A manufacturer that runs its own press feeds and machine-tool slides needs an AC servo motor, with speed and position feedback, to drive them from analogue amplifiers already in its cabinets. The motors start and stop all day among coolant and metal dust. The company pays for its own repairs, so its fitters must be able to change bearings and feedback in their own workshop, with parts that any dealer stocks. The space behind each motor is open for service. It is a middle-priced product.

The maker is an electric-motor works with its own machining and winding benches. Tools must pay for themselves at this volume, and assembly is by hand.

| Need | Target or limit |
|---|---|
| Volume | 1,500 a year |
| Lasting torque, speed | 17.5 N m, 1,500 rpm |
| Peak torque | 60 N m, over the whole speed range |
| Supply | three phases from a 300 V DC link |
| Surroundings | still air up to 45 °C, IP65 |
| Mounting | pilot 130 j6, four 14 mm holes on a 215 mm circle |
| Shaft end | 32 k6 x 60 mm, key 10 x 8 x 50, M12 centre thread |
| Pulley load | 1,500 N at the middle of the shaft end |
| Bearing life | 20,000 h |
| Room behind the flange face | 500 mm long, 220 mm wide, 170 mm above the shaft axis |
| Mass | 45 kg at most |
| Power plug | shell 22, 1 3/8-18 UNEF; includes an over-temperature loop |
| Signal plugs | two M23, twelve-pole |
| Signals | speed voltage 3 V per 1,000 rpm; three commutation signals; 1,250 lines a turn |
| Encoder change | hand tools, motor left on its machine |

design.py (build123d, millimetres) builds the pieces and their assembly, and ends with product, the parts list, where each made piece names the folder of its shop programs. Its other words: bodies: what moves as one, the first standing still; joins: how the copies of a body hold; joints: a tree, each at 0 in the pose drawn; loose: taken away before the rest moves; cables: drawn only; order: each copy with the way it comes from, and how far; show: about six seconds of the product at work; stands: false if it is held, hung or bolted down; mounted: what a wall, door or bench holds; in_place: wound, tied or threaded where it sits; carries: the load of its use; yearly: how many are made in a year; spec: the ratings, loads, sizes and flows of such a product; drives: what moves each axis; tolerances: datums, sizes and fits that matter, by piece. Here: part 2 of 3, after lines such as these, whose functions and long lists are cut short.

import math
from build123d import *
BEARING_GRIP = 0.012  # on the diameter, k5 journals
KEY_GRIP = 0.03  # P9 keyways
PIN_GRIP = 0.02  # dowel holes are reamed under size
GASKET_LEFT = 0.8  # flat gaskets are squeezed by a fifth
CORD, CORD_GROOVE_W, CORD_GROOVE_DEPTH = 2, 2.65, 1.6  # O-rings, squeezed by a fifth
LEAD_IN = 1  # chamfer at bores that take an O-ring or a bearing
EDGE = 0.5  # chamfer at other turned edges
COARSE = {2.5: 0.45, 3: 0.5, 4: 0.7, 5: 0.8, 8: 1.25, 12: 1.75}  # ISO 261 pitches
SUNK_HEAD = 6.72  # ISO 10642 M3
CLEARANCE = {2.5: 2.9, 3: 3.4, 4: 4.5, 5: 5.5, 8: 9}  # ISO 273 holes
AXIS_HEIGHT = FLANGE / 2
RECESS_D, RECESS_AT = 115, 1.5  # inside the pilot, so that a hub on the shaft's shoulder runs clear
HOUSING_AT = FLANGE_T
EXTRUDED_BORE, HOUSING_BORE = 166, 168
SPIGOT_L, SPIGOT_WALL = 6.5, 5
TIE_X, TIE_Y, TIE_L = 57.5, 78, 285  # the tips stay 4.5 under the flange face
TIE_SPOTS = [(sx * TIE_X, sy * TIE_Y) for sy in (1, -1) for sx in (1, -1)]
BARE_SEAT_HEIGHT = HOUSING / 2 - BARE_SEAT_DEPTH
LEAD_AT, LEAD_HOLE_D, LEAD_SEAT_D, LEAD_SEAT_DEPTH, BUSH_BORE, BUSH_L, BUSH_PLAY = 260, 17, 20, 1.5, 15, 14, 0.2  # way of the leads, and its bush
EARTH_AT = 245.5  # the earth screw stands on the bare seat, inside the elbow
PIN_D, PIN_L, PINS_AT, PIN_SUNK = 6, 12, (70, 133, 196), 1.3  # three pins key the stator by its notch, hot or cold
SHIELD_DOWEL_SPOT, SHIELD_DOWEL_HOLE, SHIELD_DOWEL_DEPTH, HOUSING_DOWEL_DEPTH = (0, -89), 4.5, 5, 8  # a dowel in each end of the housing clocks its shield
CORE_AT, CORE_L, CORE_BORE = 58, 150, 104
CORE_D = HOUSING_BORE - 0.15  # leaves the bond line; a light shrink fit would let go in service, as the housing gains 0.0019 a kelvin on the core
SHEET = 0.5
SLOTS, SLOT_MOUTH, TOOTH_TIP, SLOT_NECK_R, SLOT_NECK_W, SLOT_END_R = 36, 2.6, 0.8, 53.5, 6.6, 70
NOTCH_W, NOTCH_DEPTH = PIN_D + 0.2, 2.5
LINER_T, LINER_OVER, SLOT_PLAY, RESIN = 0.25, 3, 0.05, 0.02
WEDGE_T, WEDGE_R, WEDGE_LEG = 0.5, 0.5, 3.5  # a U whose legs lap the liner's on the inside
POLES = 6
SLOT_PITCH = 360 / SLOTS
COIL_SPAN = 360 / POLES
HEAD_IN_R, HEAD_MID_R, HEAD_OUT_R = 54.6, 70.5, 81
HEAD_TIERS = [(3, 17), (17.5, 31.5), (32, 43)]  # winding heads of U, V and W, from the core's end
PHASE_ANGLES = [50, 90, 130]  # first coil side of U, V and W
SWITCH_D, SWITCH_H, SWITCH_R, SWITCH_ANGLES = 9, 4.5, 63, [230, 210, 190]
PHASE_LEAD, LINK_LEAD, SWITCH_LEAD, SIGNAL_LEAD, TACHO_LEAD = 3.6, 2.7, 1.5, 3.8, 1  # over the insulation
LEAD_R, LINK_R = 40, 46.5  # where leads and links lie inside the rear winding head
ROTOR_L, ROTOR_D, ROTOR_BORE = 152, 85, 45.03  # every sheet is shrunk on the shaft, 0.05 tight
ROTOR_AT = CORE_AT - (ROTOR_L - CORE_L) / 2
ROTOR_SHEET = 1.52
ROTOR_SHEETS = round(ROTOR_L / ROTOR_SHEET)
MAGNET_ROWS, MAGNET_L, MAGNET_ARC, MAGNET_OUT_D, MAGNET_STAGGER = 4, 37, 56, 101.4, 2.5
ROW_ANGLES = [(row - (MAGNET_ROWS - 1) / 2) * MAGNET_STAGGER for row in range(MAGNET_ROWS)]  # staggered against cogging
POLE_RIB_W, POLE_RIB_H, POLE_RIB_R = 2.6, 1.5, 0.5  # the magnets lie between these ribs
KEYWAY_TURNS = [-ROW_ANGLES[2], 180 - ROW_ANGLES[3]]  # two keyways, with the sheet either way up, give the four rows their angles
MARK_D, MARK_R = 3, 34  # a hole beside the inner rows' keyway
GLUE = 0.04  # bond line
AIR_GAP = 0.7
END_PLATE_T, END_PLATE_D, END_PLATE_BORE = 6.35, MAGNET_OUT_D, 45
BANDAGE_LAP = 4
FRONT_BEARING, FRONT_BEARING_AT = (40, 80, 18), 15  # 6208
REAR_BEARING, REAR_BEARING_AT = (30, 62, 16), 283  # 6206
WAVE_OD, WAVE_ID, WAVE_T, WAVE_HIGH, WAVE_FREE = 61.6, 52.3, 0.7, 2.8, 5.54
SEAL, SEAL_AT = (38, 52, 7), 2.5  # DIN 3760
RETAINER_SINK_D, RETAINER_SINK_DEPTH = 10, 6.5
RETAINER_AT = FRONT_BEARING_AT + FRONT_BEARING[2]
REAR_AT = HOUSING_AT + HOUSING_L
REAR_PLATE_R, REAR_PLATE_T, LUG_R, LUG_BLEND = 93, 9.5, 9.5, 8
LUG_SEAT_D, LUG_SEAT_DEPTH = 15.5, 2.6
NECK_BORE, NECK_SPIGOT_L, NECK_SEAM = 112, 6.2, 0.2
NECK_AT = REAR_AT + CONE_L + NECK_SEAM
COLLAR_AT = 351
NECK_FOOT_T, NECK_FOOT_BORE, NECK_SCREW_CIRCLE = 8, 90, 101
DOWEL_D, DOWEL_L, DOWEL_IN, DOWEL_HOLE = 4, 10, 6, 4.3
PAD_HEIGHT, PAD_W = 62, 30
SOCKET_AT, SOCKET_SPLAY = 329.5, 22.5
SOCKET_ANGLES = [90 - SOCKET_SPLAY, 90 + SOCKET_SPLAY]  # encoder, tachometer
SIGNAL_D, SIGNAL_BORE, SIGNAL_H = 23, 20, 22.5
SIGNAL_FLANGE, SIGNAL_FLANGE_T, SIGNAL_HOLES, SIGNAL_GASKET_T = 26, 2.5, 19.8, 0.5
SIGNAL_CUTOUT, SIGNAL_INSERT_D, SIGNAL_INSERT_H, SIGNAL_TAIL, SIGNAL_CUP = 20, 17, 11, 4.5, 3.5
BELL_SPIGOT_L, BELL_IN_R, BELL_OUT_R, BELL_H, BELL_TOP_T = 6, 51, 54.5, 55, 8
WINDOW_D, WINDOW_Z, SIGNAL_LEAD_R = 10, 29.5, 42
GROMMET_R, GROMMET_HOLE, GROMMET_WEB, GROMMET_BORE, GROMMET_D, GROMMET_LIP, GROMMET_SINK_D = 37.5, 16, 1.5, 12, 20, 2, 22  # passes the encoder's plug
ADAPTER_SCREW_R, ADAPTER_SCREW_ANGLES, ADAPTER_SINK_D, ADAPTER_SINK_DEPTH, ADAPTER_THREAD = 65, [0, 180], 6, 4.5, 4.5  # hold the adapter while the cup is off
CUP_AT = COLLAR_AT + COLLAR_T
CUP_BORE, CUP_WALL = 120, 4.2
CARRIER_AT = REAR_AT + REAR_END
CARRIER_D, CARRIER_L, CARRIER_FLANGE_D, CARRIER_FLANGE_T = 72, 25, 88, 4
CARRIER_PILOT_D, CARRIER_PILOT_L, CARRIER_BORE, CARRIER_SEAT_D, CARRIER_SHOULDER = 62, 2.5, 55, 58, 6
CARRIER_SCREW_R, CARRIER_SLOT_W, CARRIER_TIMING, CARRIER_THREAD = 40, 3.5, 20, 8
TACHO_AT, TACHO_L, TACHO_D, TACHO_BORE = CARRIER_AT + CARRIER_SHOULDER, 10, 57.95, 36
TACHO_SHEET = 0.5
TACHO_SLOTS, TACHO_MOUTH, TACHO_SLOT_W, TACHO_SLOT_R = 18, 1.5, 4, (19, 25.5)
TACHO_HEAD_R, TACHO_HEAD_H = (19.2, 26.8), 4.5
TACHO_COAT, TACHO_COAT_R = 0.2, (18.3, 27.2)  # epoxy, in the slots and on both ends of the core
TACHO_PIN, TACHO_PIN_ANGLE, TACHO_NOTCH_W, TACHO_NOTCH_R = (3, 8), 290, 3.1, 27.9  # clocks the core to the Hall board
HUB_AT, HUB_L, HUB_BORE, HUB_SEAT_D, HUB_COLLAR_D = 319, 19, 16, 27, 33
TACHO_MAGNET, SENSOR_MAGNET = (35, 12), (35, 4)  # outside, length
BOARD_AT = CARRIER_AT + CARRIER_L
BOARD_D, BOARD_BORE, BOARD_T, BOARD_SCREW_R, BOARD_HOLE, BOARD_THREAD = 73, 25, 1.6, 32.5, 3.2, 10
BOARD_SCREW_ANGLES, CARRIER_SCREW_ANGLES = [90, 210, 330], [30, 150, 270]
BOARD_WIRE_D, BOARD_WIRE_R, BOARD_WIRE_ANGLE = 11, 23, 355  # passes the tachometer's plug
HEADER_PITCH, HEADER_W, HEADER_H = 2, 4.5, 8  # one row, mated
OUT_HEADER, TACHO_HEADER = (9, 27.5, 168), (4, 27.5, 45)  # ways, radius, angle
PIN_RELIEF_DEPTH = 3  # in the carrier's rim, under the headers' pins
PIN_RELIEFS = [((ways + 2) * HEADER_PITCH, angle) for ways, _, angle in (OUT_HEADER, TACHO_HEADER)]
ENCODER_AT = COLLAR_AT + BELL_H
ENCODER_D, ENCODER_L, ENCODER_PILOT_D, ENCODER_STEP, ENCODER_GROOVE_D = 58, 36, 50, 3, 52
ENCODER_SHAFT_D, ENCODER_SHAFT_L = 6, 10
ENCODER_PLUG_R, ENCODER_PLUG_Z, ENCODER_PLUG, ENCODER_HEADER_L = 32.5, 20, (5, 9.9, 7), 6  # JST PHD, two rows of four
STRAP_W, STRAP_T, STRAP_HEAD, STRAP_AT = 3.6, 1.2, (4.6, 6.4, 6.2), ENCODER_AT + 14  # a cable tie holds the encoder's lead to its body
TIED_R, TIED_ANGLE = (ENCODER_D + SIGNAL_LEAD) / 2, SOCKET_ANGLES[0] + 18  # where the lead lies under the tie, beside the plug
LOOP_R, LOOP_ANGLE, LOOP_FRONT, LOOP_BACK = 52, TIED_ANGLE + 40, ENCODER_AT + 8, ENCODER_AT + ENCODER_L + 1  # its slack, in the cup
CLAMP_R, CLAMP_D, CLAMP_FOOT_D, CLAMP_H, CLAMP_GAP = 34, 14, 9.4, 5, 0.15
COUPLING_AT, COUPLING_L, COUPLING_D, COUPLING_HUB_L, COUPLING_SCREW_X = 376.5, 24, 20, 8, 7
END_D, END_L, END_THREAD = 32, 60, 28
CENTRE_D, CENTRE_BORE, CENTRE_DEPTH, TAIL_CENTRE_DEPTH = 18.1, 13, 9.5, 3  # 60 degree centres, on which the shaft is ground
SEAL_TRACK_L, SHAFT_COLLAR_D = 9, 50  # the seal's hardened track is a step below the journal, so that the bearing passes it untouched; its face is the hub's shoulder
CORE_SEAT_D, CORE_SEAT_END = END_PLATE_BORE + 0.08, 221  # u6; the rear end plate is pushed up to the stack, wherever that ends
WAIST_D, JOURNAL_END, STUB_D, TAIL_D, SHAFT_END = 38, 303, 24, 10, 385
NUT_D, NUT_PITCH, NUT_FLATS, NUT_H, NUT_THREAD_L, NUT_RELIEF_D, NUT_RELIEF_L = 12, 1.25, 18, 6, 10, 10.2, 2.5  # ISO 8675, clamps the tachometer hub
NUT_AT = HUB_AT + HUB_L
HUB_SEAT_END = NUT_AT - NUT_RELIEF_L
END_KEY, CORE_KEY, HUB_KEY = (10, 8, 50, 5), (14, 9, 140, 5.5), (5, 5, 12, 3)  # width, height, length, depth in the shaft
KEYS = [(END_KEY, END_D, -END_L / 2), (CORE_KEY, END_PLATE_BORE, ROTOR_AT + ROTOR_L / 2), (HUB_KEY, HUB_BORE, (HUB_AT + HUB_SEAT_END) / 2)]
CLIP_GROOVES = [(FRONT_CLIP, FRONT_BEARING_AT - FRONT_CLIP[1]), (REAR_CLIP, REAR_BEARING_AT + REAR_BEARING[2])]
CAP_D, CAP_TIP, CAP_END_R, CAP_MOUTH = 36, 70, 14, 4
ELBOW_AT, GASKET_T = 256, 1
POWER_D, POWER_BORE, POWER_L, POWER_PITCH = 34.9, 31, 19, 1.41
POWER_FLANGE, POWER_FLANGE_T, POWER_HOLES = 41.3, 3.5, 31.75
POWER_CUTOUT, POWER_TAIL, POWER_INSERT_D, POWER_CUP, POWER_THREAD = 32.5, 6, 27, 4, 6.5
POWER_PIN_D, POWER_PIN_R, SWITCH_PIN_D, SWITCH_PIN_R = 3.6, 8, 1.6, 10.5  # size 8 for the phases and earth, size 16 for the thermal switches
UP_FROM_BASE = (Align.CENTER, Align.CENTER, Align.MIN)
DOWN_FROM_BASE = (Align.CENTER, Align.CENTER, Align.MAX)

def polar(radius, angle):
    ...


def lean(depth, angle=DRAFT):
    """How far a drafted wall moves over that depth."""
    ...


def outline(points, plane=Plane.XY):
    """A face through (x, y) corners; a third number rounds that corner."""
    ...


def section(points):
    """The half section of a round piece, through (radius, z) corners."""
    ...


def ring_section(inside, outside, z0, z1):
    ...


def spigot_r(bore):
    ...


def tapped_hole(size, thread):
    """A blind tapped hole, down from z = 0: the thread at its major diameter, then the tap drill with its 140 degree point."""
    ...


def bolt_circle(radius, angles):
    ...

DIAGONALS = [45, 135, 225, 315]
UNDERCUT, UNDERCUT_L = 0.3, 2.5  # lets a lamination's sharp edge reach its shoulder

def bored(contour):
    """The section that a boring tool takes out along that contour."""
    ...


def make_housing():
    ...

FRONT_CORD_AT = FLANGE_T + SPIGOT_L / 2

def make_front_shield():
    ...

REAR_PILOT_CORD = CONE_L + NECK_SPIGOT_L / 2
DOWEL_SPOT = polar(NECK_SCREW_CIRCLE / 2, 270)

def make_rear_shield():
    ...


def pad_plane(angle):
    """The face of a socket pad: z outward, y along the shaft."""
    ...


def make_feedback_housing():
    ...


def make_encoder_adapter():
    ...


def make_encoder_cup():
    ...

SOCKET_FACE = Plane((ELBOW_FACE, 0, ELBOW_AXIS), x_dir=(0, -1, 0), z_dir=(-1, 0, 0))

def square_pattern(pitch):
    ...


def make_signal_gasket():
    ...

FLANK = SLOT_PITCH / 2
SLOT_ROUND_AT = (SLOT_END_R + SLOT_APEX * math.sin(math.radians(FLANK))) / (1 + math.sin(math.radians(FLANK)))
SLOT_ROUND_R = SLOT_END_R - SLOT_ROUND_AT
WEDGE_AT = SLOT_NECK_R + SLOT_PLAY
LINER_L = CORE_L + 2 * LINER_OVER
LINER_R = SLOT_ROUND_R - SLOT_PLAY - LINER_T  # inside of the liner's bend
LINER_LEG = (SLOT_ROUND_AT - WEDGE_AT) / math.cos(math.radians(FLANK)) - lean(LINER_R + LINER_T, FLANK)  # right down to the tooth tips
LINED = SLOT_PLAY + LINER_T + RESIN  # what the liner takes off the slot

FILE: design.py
WEDGE_OUT_R = WEDGE_R + WEDGE_T
WEDGE_BACK = 2 * ((SLOT_ROUND_R - LINED - WEDGE_OUT_R) / math.cos(math.radians(FLANK)) - lean(SLOT_ROUND_AT - WEDGE_AT - WEDGE_OUT_R, FLANK))  # the flat between its folds


def slot_shape(inset, start):
    """The slot from the radius start outward, less inset all round."""
    radius = SLOT_ROUND_R - inset
    dx, dy = polar(radius, 90 + FLANK)
    half = dy - lean(SLOT_ROUND_AT + dx - start, FLANK)
    with BuildSketch() as slot:
        with BuildLine():
            Polyline((SLOT_ROUND_AT + dx, dy), (start, half), (start, -half), (SLOT_ROUND_AT + dx, -dy))
            ThreePointArc((SLOT_ROUND_AT + dx, -dy), (SLOT_ROUND_AT + radius, 0), (SLOT_ROUND_AT + dx, dy))
        make_face()
    return slot.sketch


def stator_slot():
    tip = CORE_BORE / 2 + TOOTH_TIP
    with BuildSketch() as slot:
        add(slot_shape(0, SLOT_NECK_R))
        add(outline([(tip - 2, -SLOT_MOUTH / 2), (tip, -SLOT_MOUTH / 2), (SLOT_NECK_R, -SLOT_NECK_W / 2), (SLOT_NECK_R, SLOT_NECK_W / 2), (tip, SLOT_MOUTH / 2), (tip - 2, SLOT_MOUTH / 2)]))
    return slot.sketch


def stator_blank():
    with BuildSketch() as blank:
        Circle(CORE_D / 2)
        with Locations((0, -HOUSING_BORE / 2)):
            RectangleRounded(NOTCH_W, 2 * NOTCH_DEPTH, 0.4, mode=Mode.SUBTRACT)
    return blank.sketch


def make_stator_lamination():
    with BuildPart() as lamination:
        with BuildSketch():
            add(stator_blank())
            Circle(CORE_BORE / 2, mode=Mode.SUBTRACT)
            with PolarLocations(0, SLOTS, start_angle=FLANK):
                add(stator_slot(), mode=Mode.SUBTRACT)
        extrude(amount=SHEET)
    return lamination.part


def make_slot_liner():
    """Class F laminate, folded to a U about z."""
    inner, outer = (polar(radius, 90 + FLANK) for radius in (LINER_R, LINER_R + LINER_T))
    dx, dy = polar(LINER_LEG, 180 + FLANK)
    with BuildPart() as liner:
        with BuildSketch():
            with BuildLine():
                for side in (1, -1):
                    Polyline([(x, side * y) for x, y in (inner, (inner[0] + dx, inner[1] + dy), (outer[0] + dx, outer[1] + dy), outer)])
                for (x, y), radius in ((inner, LINER_R), (outer, LINER_R + LINER_T)):
                    ThreePointArc((x, y), (radius, 0), (x, -y))
            make_face()
        extrude(amount=LINER_L)
    return liner.part


def wedge_profile():
    """A U of class F laminate that closes the slot, with its back on x = 0."""
    with BuildSketch() as profile:
        with BuildLine():
            for side in (1, -1):
                tips = []
                for radius in (WEDGE_R, WEDGE_OUT_R):
                    back, middle, root = [Vector(WEDGE_OUT_R + x, side * (WEDGE_BACK / 2 + y)) for x, y in bolt_circle(radius, (180, 135, 90 + FLANK))]
                    tips.append(root + polar(WEDGE_LEG, side * FLANK))
                    Line((back.X, 0), back)
                    ThreePointArc(back, middle, root)
                    Line(root, tips[-1])
                Line(*tips)
        make_face()
    return profile.sketch


def make_slot_wedge():
    with BuildPart() as wedge:
        extrude(wedge_profile(), LINER_L, dir=(0, 0, 1))
    return wedge.part


def coil_side():
    """The room in a slot that liner and wedge leave for the wires."""
    with BuildSketch() as side:
        add(slot_shape(LINED + WEDGE_T + RESIN, WEDGE_AT + WEDGE_T + RESIN))
        fillet(side.vertices().group_by(Axis.X)[0], WEDGE_R)
        add(slot_shape(LINED, WEDGE_AT + WEDGE_OUT_R + WEDGE_LEG))
    return side.sketch


def sector(inside, outside, start, end):
    with BuildSketch() as face:
        with BuildLine():
            for radius in (inside, outside):
                ThreePointArc(polar(radius, start), polar(radius, (start + end) / 2), polar(radius, end))
            for angle in (start, end):
                Line(polar(inside, angle), polar(outside, angle))
        make_face()
    return face.sketch


def make_coil_group(tier):
    """Two coils of one phase: four slots' worth of wire, and a head at each end. The first two tiers bow outward, so that the others pass.

    The wires, their lacing and the film between the phases are drawn as one bundle"""
    low, high = HEAD_TIERS[tier]
    side = SLOT_PITCH - 0.5  # half the width of a pair of coil sides, in degrees
    last = tier == len(HEAD_TIERS) - 1
    with BuildPart() as head:
        with BuildSketch() as plan:
            add(sector(HEAD_IN_R, HEAD_MID_R + 2 if last else HEAD_OUT_R, -side, COIL_SPAN + side))
            if not last:
                add(sector(CORE_BORE / 2, HEAD_MID_R - 0.5, side, COIL_SPAN - side), mode=Mode.SUBTRACT)
            fillet([v for v in plan.vertices() if math.hypot(v.X, v.Y) > HEAD_MID_R + 1], 7)
            fillet([v for v in plan.vertices() if math.hypot(v.X, v.Y) < HEAD_MID_R - 0.4 and (math.hypot(v.X, v.Y) < HEAD_IN_R + 1 or not last)], 2.2)
        extrude(amount=high - low)
        fillet(head.faces().sort_by(Axis.Z)[-1].edges(), 2)
    with BuildPart() as coils:
        with BuildSketch(Plane.XY.offset(-low)):
            with Locations([Rot(0, 0, first + way * FLANK) for first in (0, COIL_SPAN) for way in (1, -1)]):
                add(coil_side())
        extrude(amount=CORE_L + 2 * low)
        add(head.part.moved(Pos(0, 0, CORE_L + low)))
        add(head.part.mirror(Plane.XY).moved(Pos(0, 0, -low)))
    return coils.part


def make_thermal_switch():
    with BuildPart() as switch:
        Cylinder(SWITCH_D / 2, SWITCH_H, align=UP_FROM_BASE)
        fillet(switch.edges().sort_by(Axis.Z)[-1], 1)
    return switch.part


# Shaft and rotor

END_PLATE_AT = ROTOR_AT - END_PLATE_T
FRONT_JOURNAL_R, REAR_JOURNAL_R = (FRONT_BEARING[0] + BEARING_GRIP) / 2, (REAR_BEARING[0] + BEARING_GRIP) / 2
# Steps of the shaft from each end to its collar: radius, where the step begins, where it ends, its chamfer
SHAFT_FRONT = [(END_D / 2, -END_L, 0, 1), (SEAL[0] / 2, 0, SEAL_TRACK_L, 1), (FRONT_JOURNAL_R, SEAL_TRACK_L, RETAINER_AT, EDGE), (SHAFT_COLLAR_D / 2, RETAINER_AT, END_PLATE_AT, EDGE)]
SHAFT_REAR = [((TAIL_D - 0.02) / 2, SHAFT_END, NUT_AT + NUT_THREAD_L, EDGE), (NUT_D / 2, NUT_AT + NUT_THREAD_L, HUB_SEAT_END, EDGE), ((HUB_BORE - 0.02) / 2, HUB_SEAT_END, HUB_AT, EDGE),
              (STUB_D / 2, HUB_AT, JOURNAL_END, EDGE), (REAR_JOURNAL_R, JOURNAL_END, REAR_BEARING_AT, EDGE), (WAIST_D / 2, REAR_BEARING_AT, CORE_SEAT_END, EDGE), (CORE_SEAT_D / 2, CORE_SEAT_END, END_PLATE_AT, 1)]

END_CENTRE = [(CENTRE_D / 2, -END_L), (CENTRE_BORE / 2, lean((CENTRE_D - CENTRE_BORE) / 2, 60) - END_L), (CENTRE_BORE / 2, CENTRE_DEPTH - END_L)]
TAIL_CENTRE = [(0, SHAFT_END - TAIL_CENTRE_DEPTH), (lean(TAIL_CENTRE_DEPTH, 30), SHAFT_END), (0, SHAFT_END)]


def stepped(steps):
    """The contour over steps of a shaft, each with its chamfer."""
    return [p for r, start, end, edge in steps for p in ((r - edge, start), (r, start + math.copysign(edge, end - start)), (r, end))]


def key_place(key, diameter, station):
    """The floor of a keyway, on the underside of the shaft."""
    return Location(Plane((0, key[3] - diameter / 2, station), x_dir=(0, 0, 1), z_dir=(0, -1, 0)))


def make_shaft():
    with BuildPart() as shaft:
        revolve(section([(0, -END_L), *stepped(SHAFT_FRONT), *stepped(SHAFT_REAR)[::-1], (0, SHAFT_END)]), Axis.Z)
        for (groove, width, *_), station in CLIP_GROOVES:
            revolve(ring_section(groove, groove + 5, station, station + width), Axis.Z, mode=Mode.SUBTRACT)
        revolve(ring_section(NUT_RELIEF_D, NUT_D + 1, HUB_SEAT_END, NUT_AT), Axis.Z, mode=Mode.SUBTRACT)
        for key, diameter, station in KEYS:
            with BuildSketch(Plane(key_place(key, diameter, station))):
                SlotOverall(key[2], key[0] - KEY_GRIP)
            extrude(amount=key[1], mode=Mode.SUBTRACT)
        with Locations(Location((0, 0, -END_L), (180, 0, 0))):
            add(tapped_hole(12, END_THREAD), mode=Mode.SUBTRACT)
        revolve(bored(END_CENTRE), Axis.Z, mode=Mode.SUBTRACT)
        revolve(section(TAIL_CENTRE), Axis.Z, mode=Mode.SUBTRACT)
    return shaft.part


def hub_keyway(key, bore):
    """Width of a hub's DIN 6885 keyway, and how far it reaches from the axis."""
    return key[0] + 0.04, bore / 2 + key[1] - key[3] + 0.3


POLE_RIB_ANGLES = [(k + 0.5) * COIL_SPAN for k in range(POLES)]
MARK_SPOT = polar(MARK_R, 270 + KEYWAY_TURNS[0])


def make_rotor_lamination():
    width, reach = hub_keyway(CORE_KEY, END_PLATE_BORE)
    with BuildPart() as lamination:
        with BuildSketch():
            Circle(ROTOR_D / 2)
            with PolarLocations(ROTOR_D / 2, POLES, start_angle=POLE_RIB_ANGLES[0]):
                RectangleRounded(2 * POLE_RIB_H, POLE_RIB_W, POLE_RIB_R)
            Circle(ROTOR_BORE / 2, mode=Mode.SUBTRACT)
            with Locations([Rot(0, 0, turn) for turn in KEYWAY_TURNS]):
                RectangleRounded(width, reach, 0.4, align=(Align.CENTER, Align.MAX), mode=Mode.SUBTRACT)
            with Locations(MARK_SPOT):
                Circle(MARK_D / 2, mode=Mode.SUBTRACT)
        extrude(amount=ROTOR_SHEET)
    return lamination.part


END_PLATE_SEAT = [(END_PLATE_BORE / 2 + LEAD_IN, 0), (END_PLATE_BORE / 2, LEAD_IN), (END_PLATE_BORE / 2, END_PLATE_T)]


def make_rotor_end_plate():
    with BuildPart() as plate:
        revolve(section([*END_PLATE_SEAT, (END_PLATE_D / 2, END_PLATE_T), (END_PLATE_D / 2, 0)]), Axis.Z)
    return plate.part


def make_magnet():
    with BuildPart() as magnet:
        extrude(sector(ROTOR_D / 2 + GLUE, MAGNET_OUT_D / 2, -MAGNET_ARC / 2, MAGNET_ARC / 2), MAGNET_L, dir=(0, 0, 1))
    return magnet.part


def make_ring(inside, outside, length):
    with BuildPart() as ring:
        revolve(ring_section(inside, outside, 0, length), Axis.Z)
    return ring.part


def make_bandage():
    return make_ring(MAGNET_OUT_D + GLUE, CORE_BORE - 2 * AIR_GAP, ROTOR_L + 2 * BANDAGE_LAP)


# Tachometer

CARRIER_FRONT = [(spigot_r(CARRIER_PILOT_D) - EDGE, -CARRIER_PILOT_L), (spigot_r(CARRIER_PILOT_D), -CARRIER_PILOT_L + EDGE), (spigot_r(CARRIER_PILOT_D), 0), (CARRIER_FLANGE_D / 2 - EDGE, 0), (CARRIER_FLANGE_D / 2, EDGE)]
CARRIER_REAR = [(CARRIER_D / 2 - EDGE, CARRIER_L), (CARRIER_D / 2, CARRIER_L - EDGE), (CARRIER_D / 2, CARRIER_FLANGE_T), (CARRIER_FLANGE_D / 2 - EDGE, CARRIER_FLANGE_T), (CARRIER_FLANGE_D / 2, CARRIER_FLANGE_T - EDGE),
                (CARRIER_FLANGE_D / 2, EDGE)]
CARRIER_INSIDE = [(CARRIER_SEAT_D / 2 + EDGE, CARRIER_L), (CARRIER_SEAT_D / 2, CARRIER_L - EDGE), (CARRIER_SEAT_D / 2, CARRIER_SHOULDER + UNDERCUT_L), (CARRIER_SEAT_D / 2 + UNDERCUT, CARRIER_SHOULDER + UNDERCUT_L - 1),
                  (CARRIER_SEAT_D / 2 + UNDERCUT, CARRIER_SHOULDER), (CARRIER_BORE / 2, CARRIER_SHOULDER), (CARRIER_BORE / 2, -CARRIER_PILOT_L)]


TACHO_PIN_PLANE = Plane((*polar(CARRIER_D / 2, TACHO_PIN_ANGLE), CARRIER_SHOULDER + TACHO_L / 2), z_dir=(*polar(-1, TACHO_PIN_ANGLE), 0))


def make_tachometer_carrier():
    with BuildPart() as carrier:
        revolve(section([*CARRIER_FRONT, *CARRIER_REAR[-2::-1], *CARRIER_INSIDE]), Axis.Z)
        with BuildSketch():  # curved slots, for timing
            for angle in CARRIER_SCREW_ANGLES:
                SlotArc(Edge.make_circle(CARRIER_SCREW_R, start_angle=angle - CARRIER_TIMING / 2, end_angle=angle + CARRIER_TIMING / 2), CARRIER_SLOT_W)
        extrude(amount=CARRIER_FLANGE_T, mode=Mode.SUBTRACT)
        with Locations([(x, y, CARRIER_L) for x, y in bolt_circle(BOARD_SCREW_R, BOARD_SCREW_ANGLES)]):
            add(tapped_hole(3, BOARD_THREAD), mode=Mode.SUBTRACT)
        for width, angle in PIN_RELIEFS:
            with Locations(Location((0, 0, CARRIER_L), (0, 0, angle))):
                Box(CARRIER_D, width, PIN_RELIEF_DEPTH, align=(Align.MIN, Align.CENTER, Align.MAX), mode=Mode.SUBTRACT)
        with Locations(TACHO_PIN_PLANE):
            Cylinder((TACHO_PIN[0] - PIN_GRIP) / 2, TACHO_PIN[1], align=UP_FROM_BASE, mode=Mode.SUBTRACT)
    return carrier.part


def tachometer_slot(inset=0, mouth=True):
    inner, outer = TACHO_SLOT_R
    with BuildSketch() as slot:
        with Locations(((inner + outer) / 2, 0)):
            SlotOverall(outer - inner - 2 * inset, TACHO_SLOT_W - 2 * inset)
        if mouth:
            with Locations((TACHO_BORE / 2 + 0.5, 0)):
                Rectangle(3, TACHO_MOUTH - 2 * inset)
    return slot.sketch


def tachometer_sheet():
    with BuildSketch() as sheet:
        Circle(TACHO_D / 2)
        Circle(TACHO_BORE / 2, mode=Mode.SUBTRACT)
        with PolarLocations(0, TACHO_SLOTS):
            add(tachometer_slot(), mode=Mode.SUBTRACT)
        with PolarLocations(TACHO_NOTCH_R, 1, start_angle=TACHO_PIN_ANGLE):
            RectangleRounded(TACHO_NOTCH_W, TACHO_NOTCH_W, 0.4, align=(Align.MIN, Align.CENTER), mode=Mode.SUBTRACT)
    return sheet.sketch


def make_tachometer_lamination():
    with BuildPart() as lamination:
        extrude(tachometer_sheet(), TACHO_SHEET, dir=(0, 0, 1))
    return lamination.part


def make_tachometer_insulation():
    with BuildPart() as coat:
        with BuildSketch(Plane.XY.offset(-TACHO_COAT)):
            Circle(TACHO_COAT_R[1])
            Circle(TACHO_COAT_R[0], mode=Mode.SUBTRACT)
            with PolarLocations(0, TACHO_SLOTS):
                add(tachometer_slot(TACHO_COAT), mode=Mode.SUBTRACT)
        extrude(amount=TACHO_L + 2 * TACHO_COAT)
        extrude(tachometer_sheet(), TACHO_L, dir=(0, 0, 1), mode=Mode.SUBTRACT)
    return coat.part


def make_tachometer_winding():
    inner, outer = TACHO_HEAD_R
    with BuildPart() as winding:
        with BuildSketch(Plane.XY.offset(-2)):
            with PolarLocations(0, TACHO_SLOTS):
                add(tachometer_slot(TACHO_COAT + RESIN, mouth=False))
        extrude(amount=TACHO_L + 4)
        for z in (-0.5 - TACHO_HEAD_H, TACHO_L + 0.5):
            revolve(section([(inner - 0.4, z, 1), (outer, z, 1), (outer, z + TACHO_HEAD_H, 1.5), (inner - 0.4, z + TACHO_HEAD_H, 1.5)]), Axis.Z)
    return winding.part


HUB_SEAT_R = HUB_SEAT_D / 2 - GLUE
HUB_FRONT = [(HUB_SEAT_R - EDGE, 0), (HUB_SEAT_R, EDGE), (HUB_SEAT_R, TACHO_MAGNET[1]), (HUB_COLLAR_D / 2, TACHO_MAGNET[1]), (HUB_COLLAR_D / 2, HUB_L - SENSOR_MAGNET[1])]
HUB_REAR = [(HUB_SEAT_R - EDGE, HUB_L), (HUB_SEAT_R, HUB_L - EDGE), (HUB_SEAT_R, HUB_L - SENSOR_MAGNET[1]), (HUB_COLLAR_D / 2, HUB_L - SENSOR_MAGNET[1])]
HUB_INSIDE = [(HUB_BORE / 2 + EDGE, 0), (HUB_BORE / 2, EDGE), (HUB_BORE / 2, HUB_L)]


def make_tachometer_hub():
    with BuildPart() as hub:
        revolve(section([*HUB_FRONT, *HUB_REAR[-2::-1], *HUB_INSIDE[::-1]]), Axis.Z)
        with BuildSketch():
            Rectangle(*hub_keyway(HUB_KEY, HUB_BORE), align=(Align.CENTER, Align.MAX))
        extrude(amount=HUB_L, mode=Mode.SUBTRACT)
    return hub.part


def make_magnet_ring(outside, length):
    with BuildPart() as ring:
        add(make_ring(HUB_SEAT_D, outside, length))
        chamfer(ring.edges().filter_by(GeomType.CIRCLE), 0.4)
    return ring.part


def header_place(ways, radius, angle):
    """A plug header lies across its radius, on the board's rear face."""
    return Location((*polar(radius, angle), BOARD_T), (0, 0, angle - 90))


def make_hall_board():
    with BuildPart() as board:
        with BuildSketch():
            Circle(BOARD_D / 2)
            Circle(BOARD_BORE / 2, mode=Mode.SUBTRACT)
            with Locations(bolt_circle(BOARD_SCREW_R, BOARD_SCREW_ANGLES)):
                Circle(BOARD_HOLE / 2, mode=Mode.SUBTRACT)
            with Locations(polar(BOARD_WIRE_R, BOARD_WIRE_ANGLE)):
                Circle(BOARD_WIRE_D / 2, mode=Mode.SUBTRACT)
        extrude(amount=BOARD_T)
    return board.part


def make_header(ways):
    """A keyed header and its plug, drawn as one"""
    length = (ways - 1) * HEADER_PITCH + 3.9
    with BuildPart() as header:
        Box(length, HEADER_W, HEADER_H - 2, align=UP_FROM_BASE)
        Box(length - 1, HEADER_W - 1, HEADER_H, align=UP_FROM_BASE)
        with Locations((0, HEADER_W / 2, 2)):
            Box(length - 4, 1, HEADER_H, align=UP_FROM_BASE, mode=Mode.SUBTRACT)
    return header.part


# Bought units

def make_encoder():
    r = ENCODER_D / 2
    with BuildPart() as encoder:
        revolve(section([(0, 8), (ENCODER_SHAFT_D / 2 + 0.03, 8), (ENCODER_SHAFT_D / 2 + 0.03, -ENCODER_STEP), (ENCODER_PILOT_D / 2 - 0.4, -ENCODER_STEP), (ENCODER_PILOT_D / 2 - 0.01, 0.4 - ENCODER_STEP),
                         (ENCODER_PILOT_D / 2 - 0.01, 0), (r, 0), (r, ENCODER_STEP), (ENCODER_GROOVE_D / 2, ENCODER_STEP), (ENCODER_GROOVE_D / 2, 2 * ENCODER_STEP), (r, 2 * ENCODER_STEP), (r, ENCODER_L, 2), (0, ENCODER_L)]), Axis.Z)
        with Locations((ENCODER_PLUG_R - 1, 0, ENCODER_PLUG_Z + ENCODER_PLUG[2])):
            Box(ENCODER_PLUG[0] + 4, ENCODER_PLUG[1] + 2, ENCODER_HEADER_L, align=UP_FROM_BASE)  # header
    return encoder.part


def make_encoder_plug():
    with BuildPart() as plug:
        Box(*ENCODER_PLUG, align=UP_FROM_BASE)
        with Locations((ENCODER_PLUG[0] / 2, 0, 0)):
            Box(1.2, 3, ENCODER_PLUG[2], align=UP_FROM_BASE)  # key
    return plug.part


def make_grommet():
    bore, hole, rim, round_off = GROMMET_BORE / 2, GROMMET_HOLE / 2, GROMMET_D / 2, 0.4 * GROMMET_LIP
    top = GROMMET_WEB + GROMMET_LIP
    with BuildPart() as grommet:
        revolve(section([(bore, -GROMMET_LIP, 0.4), (rim, -GROMMET_LIP, round_off), (rim, 0, round_off), (hole, 0), (hole, GROMMET_WEB), (rim, GROMMET_WEB, round_off), (rim, top, round_off), (bore, top, 0.4)]), Axis.Z)
    return grommet.part


def make_cable_tie():
    """Drawn tight round the encoder and its lead, which lies on x; the tail is cut flush."""
    body, wire = ENCODER_D / 2, SIGNAL_LEAD / 2
    leaves = math.degrees(math.acos((body - wire) / TIED_R))
    with BuildPart() as tie:
        with BuildSketch():
            for over, mode in ((STRAP_T, Mode.ADD), (0, Mode.SUBTRACT)):
                (x, y), (dx, dy) = polar(body + over, leaves), polar(wire + over, leaves)
                with BuildLine():
                    ThreePointArc((x, y), (-body - over, 0), (x, -y))
                    ThreePointArc((TIED_R + dx, -dy), (TIED_R + wire + over, 0), (TIED_R + dx, dy))
                    for side in (1, -1):
                        Line((x, side * y), (TIED_R + dx, side * dy))
                make_face(mode=mode)
        extrude(amount=STRAP_W / 2, both=True)
        with Locations(Location((0, -body - STRAP_T / 2, 0), (0, 0, -90))):
            Box(*STRAP_HEAD, align=(Align.MIN, Align.CENTER, Align.CENTER))
    return tie.part


def make_encoder_shaft():
    with BuildPart() as shaft:
        Cylinder(ENCODER_SHAFT_D / 2 - 0.01, ENCODER_SHAFT_L + ENCODER_STEP + 7.9, align=UP_FROM_BASE)
        chamfer(shaft.edges().sort_by(Axis.Z)[0], 0.4)
    return shaft.part


def make_synchro_clamp():
    """An eccentric clamp: its lip lies in the encoder's groove, and a half turn brings the flat round to let go."""
    with BuildPart() as clamp:
        revolve(section([(CLEARANCE[3] / 2, CLAMP_GAP), (CLAMP_FOOT_D / 2, CLAMP_GAP), (CLAMP_FOOT_D / 2, ENCODER_STEP), (CLAMP_D / 2, ENCODER_STEP), (CLAMP_D / 2, CLAMP_H), (CLEARANCE[3] / 2, CLAMP_H)]), Axis.Z)
        split(bisect_by=Plane.YZ.offset(CLAMP_FOOT_D / 2 - 0.2), keep=Keep.BOTTOM)
    return clamp.part


def make_coupling():
    r, folds = COUPLING_D / 2, 4
    pitch = (COUPLING_L - 2 * COUPLING_HUB_L) / folds
    bellows = [(radius, COUPLING_HUB_L + (k + share) * pitch) for k in range(folds) for radius, share in ((r - 3, 0), (r - 0.5, 0.5))]
    with BuildPart() as coupling:
        revolve(section([(TAIL_D / 2, 0), (r, 0), (r, COUPLING_HUB_L), *bellows, (r - 3, COUPLING_L - COUPLING_HUB_L), (r, COUPLING_L - COUPLING_HUB_L), (r, COUPLING_L), (ENCODER_SHAFT_D / 2, COUPLING_L),
                         (ENCODER_SHAFT_D / 2, COUPLING_L - COUPLING_HUB_L), (r - 3.5, COUPLING_L - COUPLING_HUB_L), (r - 3.5, COUPLING_HUB_L), (TAIL_D / 2, COUPLING_HUB_L)]), Axis.Z)
        for z in (COUPLING_HUB_L / 2, COUPLING_L - COUPLING_HUB_L / 2):  # slit and screw socket of each clamp hub
            with Locations((0, 0, z)):
                Box(r, 0.8, COUPLING_HUB_L, align=(Align.MIN, Align.CENTER, Align.CENTER), mode=Mode.SUBTRACT)
            with BuildSketch(Plane.XZ.offset(3)):
                with Locations((COUPLING_SCREW_X, z)):
                    RegularPolygon(1.15, 6)
            extrude(amount=r, mode=Mode.SUBTRACT)
    return coupling.part


def thread_roots(radius, start, turns, pitch):
    """The section of the roots of an exposed coupling thread, as shallow rings"""
    with BuildSketch(Plane.XZ) as roots:
        with BuildLine():
            wave = Spline([(radius - 0.03 - 0.07 * pitch * (k % 2), start + k * pitch / 2) for k in range(2 * turns + 1)], tangents=((0, 1), (0, 1)))
            Polyline(wave @ 0, wave @ 0 + (1, 0), wave @ 1 + (1, 0), wave @ 1)
        make_face()
    return roots.sketch


def make_signal_socket():
    r = SIGNAL_D / 2
    with BuildPart() as shell:
        with BuildSketch():
            RectangleRounded(SIGNAL_FLANGE, SIGNAL_FLANGE, 3)
            with Locations(square_pattern(SIGNAL_HOLES)):
                Circle(2.7 / 2, mode=Mode.SUBTRACT)
        extrude(amount=SIGNAL_FLANGE_T)
        revolve(section([(0, -SIGNAL_TAIL), (SIGNAL_CUTOUT / 2 - 0.2, -SIGNAL_TAIL), (SIGNAL_CUTOUT / 2 - 0.2, 1), (r, 1), (r, SIGNAL_H), (0, SIGNAL_H)]), Axis.Z)
        revolve(thread_roots(r, SIGNAL_H - 8, 6, 1), Axis.Z, mode=Mode.SUBTRACT)
        revolve(bored([(SIGNAL_BORE / 2, SIGNAL_H), (SIGNAL_BORE / 2, SIGNAL_INSERT_H + 2), (SIGNAL_INSERT_D / 2, SIGNAL_INSERT_H + 2), (SIGNAL_INSERT_D / 2, -SIGNAL_TAIL)]), Axis.Z, mode=Mode.SUBTRACT)
        with Locations((0, SIGNAL_BORE / 2, SIGNAL_INSERT_H + 2)):
            Box(1.6, 2, 5, align=UP_FROM_BASE)  # key
    return shell.part


SIGNAL_PINS = bolt_circle(6.2, range(10, 370, 40)) + bolt_circle(2.4, (30, 150, 270))

SIGNAL_PIN_D = 1
POWER_PINS, SWITCH_PINS = bolt_circle(POWER_PIN_R, (180, 90, 0, 270)), bolt_circle(SWITCH_PIN_R, (45, 135))  # U, V, W and earth; the switches' loop


def make_insert(diameter, bottom, top, *contacts):
    """contacts: the spots and the diameter of each size of pin."""
    with BuildPart() as insulator:
        with BuildSketch(Plane.XY.offset(bottom)):
            Circle(diameter / 2)
            for pins, pin_d in contacts:
                with Locations(pins):
                    Circle(pin_d / 2, mode=Mode.SUBTRACT)
        extrude(amount=top - bottom)
    return insulator.part


def make_contact(pin_d, cup, bottom, top):
    """A pin with its crimp barrel behind the insert."""
    with BuildPart() as contact:
        revolve(section([(0, bottom - cup), (0.8 * pin_d, bottom - cup), (0.8 * pin_d, bottom), (pin_d / 2, bottom), (pin_d / 2, top - pin_d / 3), (pin_d / 4, top), (0, top)]), Axis.Z)
    return contact.part


def make_power_socket():
    r, top = POWER_D / 2, POWER_FLANGE_T + POWER_L
    with BuildPart() as shell:
        with BuildSketch():
            RectangleRounded(POWER_FLANGE, POWER_FLANGE, 3)
            with Locations(square_pattern(POWER_HOLES)):
                Circle(3.2 / 2, mode=Mode.SUBTRACT)
        extrude(amount=POWER_FLANGE_T)
        revolve(section([(0, -POWER_TAIL), (POWER_CUTOUT / 2 - 0.25, -POWER_TAIL), (POWER_CUTOUT / 2 - 0.25, 1), (r, 1), (r, top - 0.7), (r - 0.7, top), (0, top)]), Axis.Z)
        revolve(thread_roots(r, POWER_FLANGE_T + 1, 12, POWER_PITCH), Axis.Z, mode=Mode.SUBTRACT)
        with Locations([(x, y, POWER_FLANGE_T) for x, y in square_pattern(POWER_HOLES)]):
            Cone(0, SUNK_HEAD / 2, SUNK_HEAD / 2, align=DOWN_FROM_BASE, mode=Mode.SUBTRACT)
        revolve(bored([(POWER_BORE / 2, top), (POWER_BORE / 2, POWER_FLANGE_T + 1), (POWER_INSERT_D / 2, POWER_FLANGE_T + 1), (POWER_INSERT_D / 2, -POWER_TAIL)]), Axis.Z, mode=Mode.SUBTRACT)
        with Locations((0, POWER_BORE / 2, POWER_FLANGE_T + 1)):
            Box(2.2, 2.4, POWER_L - 3, align=UP_FROM_BASE)  # key
    return shell.part


def bearing_lands(bore, outside):
    """Where the inner ring ends and the outer ring begins."""
    return bore / 2 + 0.3 * (outside - bore) / 2, outside / 2 - 0.27 * (outside - bore) / 2


def raceway(land, width):
    return [(land, 0.25 * width), (land - 0.12 * width, 0.4 * width), (land - 0.12 * width, 0.6 * width), (land, 0.75 * width)]


def make_inner_ring(bore, outside, width):
    land = bearing_lands(bore, outside)[0]
    with BuildPart() as ring:
        revolve(section([(bore / 2, 0, 1), (land, 0), *raceway(land, width), (land, width), (bore / 2, width, 1)]), Axis.Z)
    return ring.part


def make_outer_ring(bore, outside, width):
    """Drawn as one with the balls and both seals, which stand back from the faces"""
    inner, land = bearing_lands(bore, outside)
    with BuildPart() as ring:
        revolve(section([(inner + 0.03, 0.6), (land, 0.6), (land, 0), (outside / 2, 0, 1), (outside / 2, width, 1), (land, width), (land, width - 0.6), (inner + 0.03, width - 0.6),
                         *raceway(inner + 0.03, width)[::-1]]), Axis.Z)
    return ring.part


def make_shaft_seal():
    r, h, w = SEAL[0] / 2, (SEAL[1] - SEAL[0]) / 2, SEAL[2]
    case = [(0.93, 0), (1, 0.1), (1, 0.9), (0.93, 1), (0.76, 1), (0.72, 0.95), (0.72, 0.28)]
    lip = [(0.3, 0.28), (0.25, 0.42), (0.3, 0.56), (0.3, 0.76), (0.36, 0.8), (0.36, 0.88), (0.3, 0.95), (0.23, 0.95), (0, 0.72), (0.205, 0.28), (0.22, 0)]
    with BuildPart() as seal:
        revolve(section([(r + a * h, b * w) for a, b in case] + [(r + a * w, b * w) for a, b in lip]), Axis.Z)
        with Locations((0, 0, 0.66 * w)):
            Torus(r + 0.34 * w, 0.07 * w)  # garter spring
    return seal.part


def make_wave_washer():
    wave = (WAVE_HIGH - WAVE_T) / 2
    rims = [Edge.make_spline([(*polar(d / 2, a), wave + wave * math.cos(math.radians(3 * a))) for a in range(0, 360, 10)], periodic=True) for d in (WAVE_ID, WAVE_OD)]
    with BuildPart() as washer:
        extrude(Face.make_surface_from_curves(*rims), amount=WAVE_T, dir=(0, 0, 1))
    return washer.part


def make_circlip(groove, _, thickness, lug, width, hole):
    inner, gap, lug_w = groove / 2, 0.15 * groove, 2 * hole
    across = (gap + lug_w) / 2
    with BuildPart() as clip:
        with BuildSketch():
            with Locations((0, 0.2 * width)):
                Circle(inner + 0.8 * width)
            with Locations((-across, -0.6 * inner), (across, -0.6 * inner)):
                Rectangle(lug_w, inner + lug, align=(Align.CENTER, Align.MAX))
            Circle(inner + lug, mode=Mode.INTERSECT)
            Circle(inner, mode=Mode.SUBTRACT)
            Rectangle(gap, inner + 2 * lug, align=(Align.CENTER, Align.MAX), mode=Mode.SUBTRACT)
            down = math.sqrt((inner + lug - hole) ** 2 - across**2)
            with Locations((-across, -down), (across, -down)):
                Circle(hole / 2, mode=Mode.SUBTRACT)
        extrude(amount=thickness)
    return clip.part


def make_key(width, height, length, _):
    with BuildPart() as key:
        with BuildSketch():
            SlotOverall(length, width)
        extrude(amount=height)
        chamfer(key.faces().sort_by(Axis.Z)[0].edges() + key.faces().sort_by(Axis.Z)[-1].edges(), 0.05 * width)
    return key.part


def make_o_ring(bore):
    """The ring that seals that bore."""
    with BuildPart() as ring:
        Torus((bore - CORD) / 2, CORD / 2)
    return ring.part


def make_shaft_cap():
    """A dipped vinyl cap, stretched over the key."""
    wall = (CAP_D - END_D) / 2
    width, height, length, depth = END_KEY
    with BuildPart() as cap:
        revolve(section([(0, -CAP_TIP), (CAP_D / 2, -CAP_TIP, CAP_END_R), (CAP_D / 2, -CAP_MOUTH), (0, -CAP_MOUTH)]), Axis.Z)
        with Locations((0, 0, -CAP_MOUTH)):
            with BuildPart(mode=Mode.PRIVATE) as hump:
                Box(width + 2 * wall, END_D / 2 + height - depth + wall, (END_L + length) / 2 + wall - CAP_MOUTH, align=(Align.CENTER, Align.MAX, Align.MAX))
                fillet(hump.faces().sort_by(Axis.Y)[0].edges().sort_by(Axis.Z)[:3], wall)
            add(hump.part)
            Box(width, END_D / 2 + height - depth, (END_L + length) / 2 - CAP_MOUTH, align=(Align.CENTER, Align.MAX, Align.MAX), mode=Mode.SUBTRACT)
        revolve(section([(0, wall - CAP_TIP), (END_D / 2, wall - CAP_TIP, CAP_END_R - wall), (END_D / 2, 0), (0, 0)]), Axis.Z, mode=Mode.SUBTRACT)
    return cap.part


def make_eye_bolt():
    """DIN 580 M8."""
    shank, collar, collar_h, outer, inner = 13, 20, 6, 36, 20
    wire = (outer - inner) / 2
    with BuildPart() as bolt:
        revolve(section([(0, -shank), (3.25, -shank), (4, 0.75 - shank), (4, 0), (collar / 2, 0), (collar / 2, 0.45 * collar_h), (0.28 * wire, collar_h), (0, collar_h)]), Axis.Z)
        with Locations(Location((0, 0, outer / 2 + 0.2), (0, 90, 0))):
            Torus((outer - wire) / 2, wire / 2)
    return bolt.part


TERMINAL_T, TERMINAL_D, TERMINAL_BARREL, TERMINAL_REACH, TERMINAL_NECK, TERMINAL_H = 1, 8, 5.6, 8.3, 5, 11


def make_ring_terminal():
    """Angled, with its barrel upright."""
    bend, width = TERMINAL_REACH - TERMINAL_BARREL / 2 + TERMINAL_T, 0.7 * TERMINAL_BARREL
    with BuildPart() as terminal:
        with BuildSketch():
            Circle(TERMINAL_D / 2)
            Rectangle(bend, width, align=(Align.MIN, Align.CENTER))
            Circle(4.3 / 2, mode=Mode.SUBTRACT)
        extrude(amount=TERMINAL_T)
        with Locations((bend, 0)):
            Box(TERMINAL_T, width, TERMINAL_NECK, align=(Align.MAX, Align.CENTER, Align.MIN))
        with BuildSketch(Plane.XY.offset(TERMINAL_NECK)):
            with Locations((TERMINAL_REACH, 0)):
                Circle(TERMINAL_BARREL / 2)
                Circle(TERMINAL_BARREL / 2 - TERMINAL_T, mode=Mode.SUBTRACT)
        extrude(amount=TERMINAL_H - TERMINAL_NECK)
    return terminal.part


CAP_HEADS = {2.5: (4.5, 2), 3: (5.5, 2.5), 4: (7, 3), 5: (8.5, 4), 8: (13, 6)}  # ISO 4762: head diameter, key


def make_cap_screw(size, length):
    head, key = CAP_HEADS[size]
    tip, edge = 0.5 * COARSE[size], 0.09 * size
    with BuildPart() as screw:
        revolve(section([(0, -length), (size / 2 - tip, -length), (size / 2, tip - length), (size / 2, 0), (head / 2, 0), (head / 2, size - edge), (head / 2 - edge, size), (0, size)]), Axis.Z)
        with BuildSketch(Plane.XY.offset(size)):
            RegularPolygon(key / 2, 6, major_radius=False)
        extrude(amount=-0.55 * size, mode=Mode.SUBTRACT)
    return screw.part


def make_sunk_screw(length):
    """ISO 10642 M3."""
    with BuildPart() as screw:
        revolve(section([(0, -length), (1.25, -length), (1.5, 0.25 - length), (1.5, 1.5 - SUNK_HEAD / 2), (SUNK_HEAD / 2, 0), (0, 0)]), Axis.Z)
        with BuildSketch():
            RegularPolygon(1, 6, major_radius=False)
        extrude(amount=-1.3, mode=Mode.SUBTRACT)
    return screw.part


def make_hub_nut():
    corner, flat = NUT_FLATS / 3**0.5, NUT_FLATS / 2
    edge = lean(corner - flat, 30)
    with BuildPart() as nut:
        with BuildSketch():
            RegularPolygon(corner, 6)
        extrude(amount=NUT_H)
        revolve(section([(NUT_D / 2, 0), (flat, 0), (corner + 1, edge + lean(1, 30)), (corner + 1, NUT_H - edge - lean(1, 30)), (flat, NUT_H), (NUT_D / 2, NUT_H)]), Axis.Z, mode=Mode.INTERSECT)
    return nut.part


def make_dowel(diameter, length):
    with BuildPart() as dowel:
        Cylinder(diameter / 2, length, align=UP_FROM_BASE)
        chamfer(dowel.edges().filter_by(GeomType.CIRCLE), 0.1 * diameter)
    return dowel.part


TIE_WASHER, SLOT_WASHER, EARTH_WASHER, SEALING_RING = (8.4, 15, 1.6), (3.2, 7, 0.5), (4.3, 8, 0.5), (5.2, 9, 1)  # ISO 7092, ISO 7089, DIN 6798, DIN 7603


# Places

MOTOR = Location(Plane((0, 0, AXIS_HEIGHT), x_dir=(0, 1, 0), z_dir=(1, 0, 0)))
FLIP = Rot(180, 0, 0)


def at(station, spot=(0, 0), angle=0):
    return MOTOR * Location((*spot, station), (0, 0, angle))


ELBOW, EARTH, BUSH = (Location((station, 0, AXIS_HEIGHT + BARE_SEAT_HEIGHT)) for station in (ELBOW_AT, EARTH_AT, LEAD_AT))
POWER_SOCKET = ELBOW * Location(SOCKET_FACE) * Pos(0, 0, GASKET_LEFT * GASKET_T)
SIGNAL_SOCKETS = [at(NECK_AT) * Location(pad_plane(angle)) * Pos(0, 0, GASKET_LEFT * SIGNAL_GASKET_T) for angle in SOCKET_ANGLES]
SLOT_ANGLES = [FLANK + k * SLOT_PITCH for k in range(SLOTS)]
GROUP_ANGLES = [k * 2 * COIL_SPAN for k in range(POLES // 2)]
CORE_END = CORE_AT + CORE_L
SWITCH_SPOTS = [(CORE_END + high, polar(SWITCH_R, angle)) for (_, high), angle in zip(HEAD_TIERS, SWITCH_ANGLES)]
TIE_SEAT = REAR_AT + REAR_PLATE_T - LUG_SEAT_DEPTH
RETAINER_SEAT = RECESS_AT + RETAINER_SINK_DEPTH


def rotor_sheet_place(k):
    """The outer rows sit on their second keyway, and the front two are turned over."""
    angle = ROW_ANGLES[k * MAGNET_ROWS // ROTOR_SHEETS]
    place = at(ROTOR_AT + k * ROTOR_SHEET, angle=angle + 180 * (abs(angle) > MAGNET_STAGGER))
    return place * Location((0, 0, ROTOR_SHEET), (0, 180, 0)) if angle < 0 else place


# Leads
# Those to the power socket have some 60 mm of slack, by which it can be lifted out; those at the winding are laced to its head. They are drawn taut
# Those in the neck have ETFE insulation and are cut to the lengths drawn, so that none reaches the shaft. The encoder's is pulled taut through the grommet and tied, and its slack lies behind the tie.

def point(station, radius, angle):
    return at(station, polar(radius, angle)).position


def lead(diameter, colour, corners):
    """A lead along straight runs, bent at each corner to a little over three diameters."""
    corners = [Vector(corner) for corner in corners]
    ways = [(b - a).normalized() for a, b in zip(corners, corners[1:])]
    through = [(corners[0], ways[0])]
    for corner, before, after in zip(corners[1:], ways, ways[1:]):
        run = 3.1 * diameter * math.tan(math.radians(before.get_angle(after) / 2))
        through += [(corner - before * run, before), (corner + after * run, after)]
    through.append((corners[-1], ways[-1]))
    return {"d": diameter, "finish": f"{colour} plastic", "through": [["frame", [round(v, 2) for v in spot], [round(v, 3) for v in way]] for spot, way in through]}


def from_power_pin(pin, station, across, down_to):
    """From a contact of the power socket to the rear, then down through the elbow and the bush."""
    cup = (POWER_SOCKET * Pos(*pin, -POWER_TAIL - POWER_CUP)).position
    return [cup, (station, across, cup.Z), (station, across, AXIS_HEIGHT + down_to)]


def from_signal_socket(k):
    """From the contacts of a signal socket inward, to the ring of room round the tachometer."""
    return [point(SOCKET_AT, PAD_HEIGHT + GASKET_LEFT * SIGNAL_GASKET_T - SIGNAL_TAIL - SIGNAL_CUP, SOCKET_ANGLES[k]), point(SOCKET_AT, SIGNAL_LEAD_R, SOCKET_ANGLES[k])]


def into_header(header, station):
    return [point(station, *header[1:]), point(BOARD_AT + BOARD_T + HEADER_H, *header[1:])]


def tachometer_lead(k, colour):
    """One of the four ends of the winding: up through the board, and over to its way of the plug."""
    (x, y), (dx, dy) = polar(BOARD_WIRE_R, BOARD_WIRE_ANGLE), polar(2 * TACHO_LEAD, 180 + 90 * k)
    way = (header_place(*TACHO_HEADER) * Pos((k + 0.5 - TACHO_HEADER[0] / 2) * HEADER_PITCH, 0)).position
    over, start, end = BOARD_AT + 20 - 1.5 * k, (x + dx, y + dy), (way.X, way.Y)
    corners = [(TACHO_AT + TACHO_L + 0.5 + TACHO_HEAD_H, start), (over, start), (over, end), (BOARD_AT + BOARD_T + HEADER_H, end)]
    return lead(TACHO_LEAD, colour, [at(*corner).position for corner in corners])


def into_coil(phase, angle, radius=LINK_R):
    """From inside the rear winding head out to one side of a coil group."""
    station = CORE_END + HEAD_TIERS[phase][1] - 3.5
    return [point(station, radius, angle), point(station, HEAD_IN_R, angle)]


def into_switch(k, side, station):
    angle = SWITCH_ANGLES[k] + 2 * side
    return [point(station, SWITCH_R, angle), point(SWITCH_SPOTS[k][0] + SWITCH_H, SWITCH_R, angle)]


HEADS_END = CORE_END + HEAD_TIERS[-1][1]
STAR_ANGLES = [first + GROUP_ANGLES[-1] + COIL_SPAN for first in PHASE_ANGLES]
U_DROP, V_DROP, W_DROP, SWITCH_DROP = LEAD_AT - 2.5, LEAD_AT - 1, LEAD_AT + 2.5, LEAD_AT + 5.5  # where the leads pass the bush
POWER_LEADS = [
    lead(PHASE_LEAD, "brown", [*from_power_pin(POWER_PINS[0], U_DROP, 4.8, 70), point(U_DROP, LEAD_R, PHASE_ANGLES[0]), *into_coil(0, PHASE_ANGLES[0], LEAD_R)]),
    lead(PHASE_LEAD, "black", [*from_power_pin(POWER_PINS[1], V_DROP, 0, LEAD_R), *into_coil(1, PHASE_ANGLES[1], LEAD_R)]),
    lead(PHASE_LEAD, "grey", [*from_power_pin(POWER_PINS[2], W_DROP, -4.8, 74), point(W_DROP, SWITCH_R, PHASE_ANGLES[2]), point(HEADS_END, SWITCH_R, PHASE_ANGLES[2])]),
    lead(PHASE_LEAD, "green", from_power_pin(POWER_PINS[3], EARTH_AT + TERMINAL_REACH, 0, BARE_SEAT_HEIGHT + TERMINAL_H))]
COIL_LINKS = [lead(LINK_LEAD, "yellow", [*into_coil(phase, first + group + COIL_SPAN)[::-1], *into_coil(phase, first + group + 2 * COIL_SPAN)]) for phase, first in enumerate(PHASE_ANGLES) for group in GROUP_ANGLES[:-1]]
STAR_LINKS = [lead(LINK_LEAD, "yellow", [*into_coil(phase, STAR_ANGLES[phase] + 3)[::-1], *into_coil(phase + 1, STAR_ANGLES[phase + 1] - 3)]) for phase in (0, 1)]
SWITCH_LEADS = [
    lead(SWITCH_LEAD, "red", [*from_power_pin(SWITCH_PINS[0], SWITCH_DROP, -2.8, 77), *[point(SWITCH_DROP, 77, angle) for angle in range(120, 230, 25)], *into_switch(0, 1, SWITCH_DROP)]),
    lead(SWITCH_LEAD, "red", [*into_switch(0, -1, HEADS_END)[::-1], *into_switch(1, 1, HEADS_END)]),
    lead(SWITCH_LEAD, "red", [*into_switch(1, -1, HEADS_END + 10)[::-1], *into_switch(2, 1, HEADS_END + 10)]),
    lead(SWITCH_LEAD, "red", [*from_power_pin(SWITCH_PINS[1], SWITCH_DROP, 2.8, 73), *[point(SWITCH_DROP, 73, angle) for angle in (120, 145, 170)], *into_switch(2, -1, SWITCH_DROP)])]
ENCODER_LOOP = [point(LOOP_BACK, TIED_R, TIED_ANGLE), point(LOOP_BACK, LOOP_R, LOOP_ANGLE), point(LOOP_FRONT + 4, LOOP_R, LOOP_ANGLE), point(LOOP_FRONT, LOOP_R, TIED_ANGLE),
                point(LOOP_FRONT, ENCODER_PLUG_R, SOCKET_ANGLES[0]), point(ENCODER_AT + ENCODER_PLUG_Z, ENCODER_PLUG_R, SOCKET_ANGLES[0])]
# The cores of these two leads fan out to their contacts; each lead is drawn to the middle of its socket and plug
SIGNAL_LEADS = [
    lead(SIGNAL_LEAD, "grey", [*from_signal_socket(0), point(CUP_AT, SIGNAL_LEAD_R, SOCKET_ANGLES[0]), point(ENCODER_AT - BELL_TOP_T - GROMMET_LIP, GROMMET_R, SOCKET_ANGLES[0]),
                               point(STRAP_AT - 1.5 * STRAP_W, TIED_R, TIED_ANGLE), *ENCODER_LOOP]),
    lead(SIGNAL_LEAD, "grey", [*from_signal_socket(1), point(BOARD_AT + 23, SIGNAL_LEAD_R, SOCKET_ANGLES[1]), *into_header(OUT_HEADER, BOARD_AT + 23)])]
TACHO_LEADS = [tachometer_lead(k, colour) for k, colour in enumerate(("brown", "black", "grey", "white"))]

if __name__ == "__main__":
    stator_lamination, rotor_lamination, tachometer_lamination = make_stator_lamination(), make_rotor_lamination(), make_tachometer_lamination()
    liner, wedge, switch, magnet, end_plate = make_slot_liner(), make_slot_wedge(), make_thermal_switch(), make_magnet(), make_rotor_end_plate()
    coils, dowel, stator_pin = [make_coil_group(tier) for tier in range(3)], make_dowel(DOWEL_D, DOWEL_L), make_dowel(PIN_D, PIN_L)
    housing_ring, neck_ring, clamp, eye_bolt = make_o_ring(HOUSING_BORE), make_o_ring(NECK_BORE), make_synchro_clamp(), make_eye_bolt()
    signal_socket, signal_gasket = make_signal_socket(), make_signal_gasket()
    signal_insert = make_insert(SIGNAL_INSERT_D, -SIGNAL_TAIL, SIGNAL_INSERT_H, (SIGNAL_PINS, SIGNAL_PIN_D))
    signal_pin = make_contact(SIGNAL_PIN_D, SIGNAL_CUP, -SIGNAL_TAIL, SIGNAL_INSERT_H + 5)
    power_pin, switch_pin = (make_contact(size, POWER_CUP, -POWER_TAIL, POWER_L - 1) for size in (POWER_PIN_D, SWITCH_PIN_D))
    tie_bolt, sunk_screw, tie_washer, slot_washer, sealing_ring = make_cap_screw(8, TIE_L), make_sunk_screw(10), make_ring(*TIE_WASHER), make_ring(*SLOT_WASHER), make_ring(*SEALING_RING)
    m5x35, m5x16, m4x30, m4x12, m3x16, m3x10, m2_5x6 = (make_cap_screw(*size) for size in ((5, 35), (5, 16), (4, 30), (4, 12), (3, 16), (3, 10), (2.5, 6)))

    assembly = Compound(children=[
        at(HOUSING_AT) * make_housing(),  # Housing-1
        at(0) * make_front_shield(),  # Front shield-1
        at(REAR_AT) * make_rear_shield(),  # Rear shield-1
        at(NECK_AT) * make_feedback_housing(),  # Feedback housing-1
        at(COLLAR_AT) * make_encoder_adapter(),  # Encoder adapter-1
        *[at(CUP_AT - ADAPTER_SINK_DEPTH, spot) * m3x16 for spot in bolt_circle(ADAPTER_SCREW_R, ADAPTER_SCREW_ANGLES)],  # Adapter screw, thread lock
        at(CUP_AT) * make_encoder_cup(),  # Encoder cup-1
        *[at(TIE_SEAT + TIE_WASHER[2], spot) * tie_bolt for spot in TIE_SPOTS],  # Tie bolt, thread lock
        *[at(TIE_SEAT, spot) * tie_washer for spot in TIE_SPOTS],  # Tie bolt washer
        *[at(station) * housing_ring for station in (FRONT_CORD_AT, REAR_AT - SPIGOT_L / 2)],  # Housing O-ring
        *[at(station) * neck_ring for station in (REAR_AT + REAR_PILOT_CORD, COLLAR_AT - BELL_SPIGOT_L / 2)],  # Neck O-ring
        at(CUP_AT + BELL_SPIGOT_L / 2) * make_o_ring(CUP_BORE),  # Cup O-ring-1
        *[at(CARRIER_AT + NECK_FOOT_T, spot) * m5x16 for spot in bolt_circle(NECK_SCREW_CIRCLE / 2, DIAGONALS)],  # Neck screw, thread lock
        at(CARRIER_AT - DOWEL_IN, DOWEL_SPOT) * dowel,  # Neck dowel-1
        *[at(station, SHIELD_DOWEL_SPOT) * dowel for station in (HOUSING_AT + DOWEL_IN - DOWEL_L, REAR_AT - DOWEL_IN)],  # Shield dowel
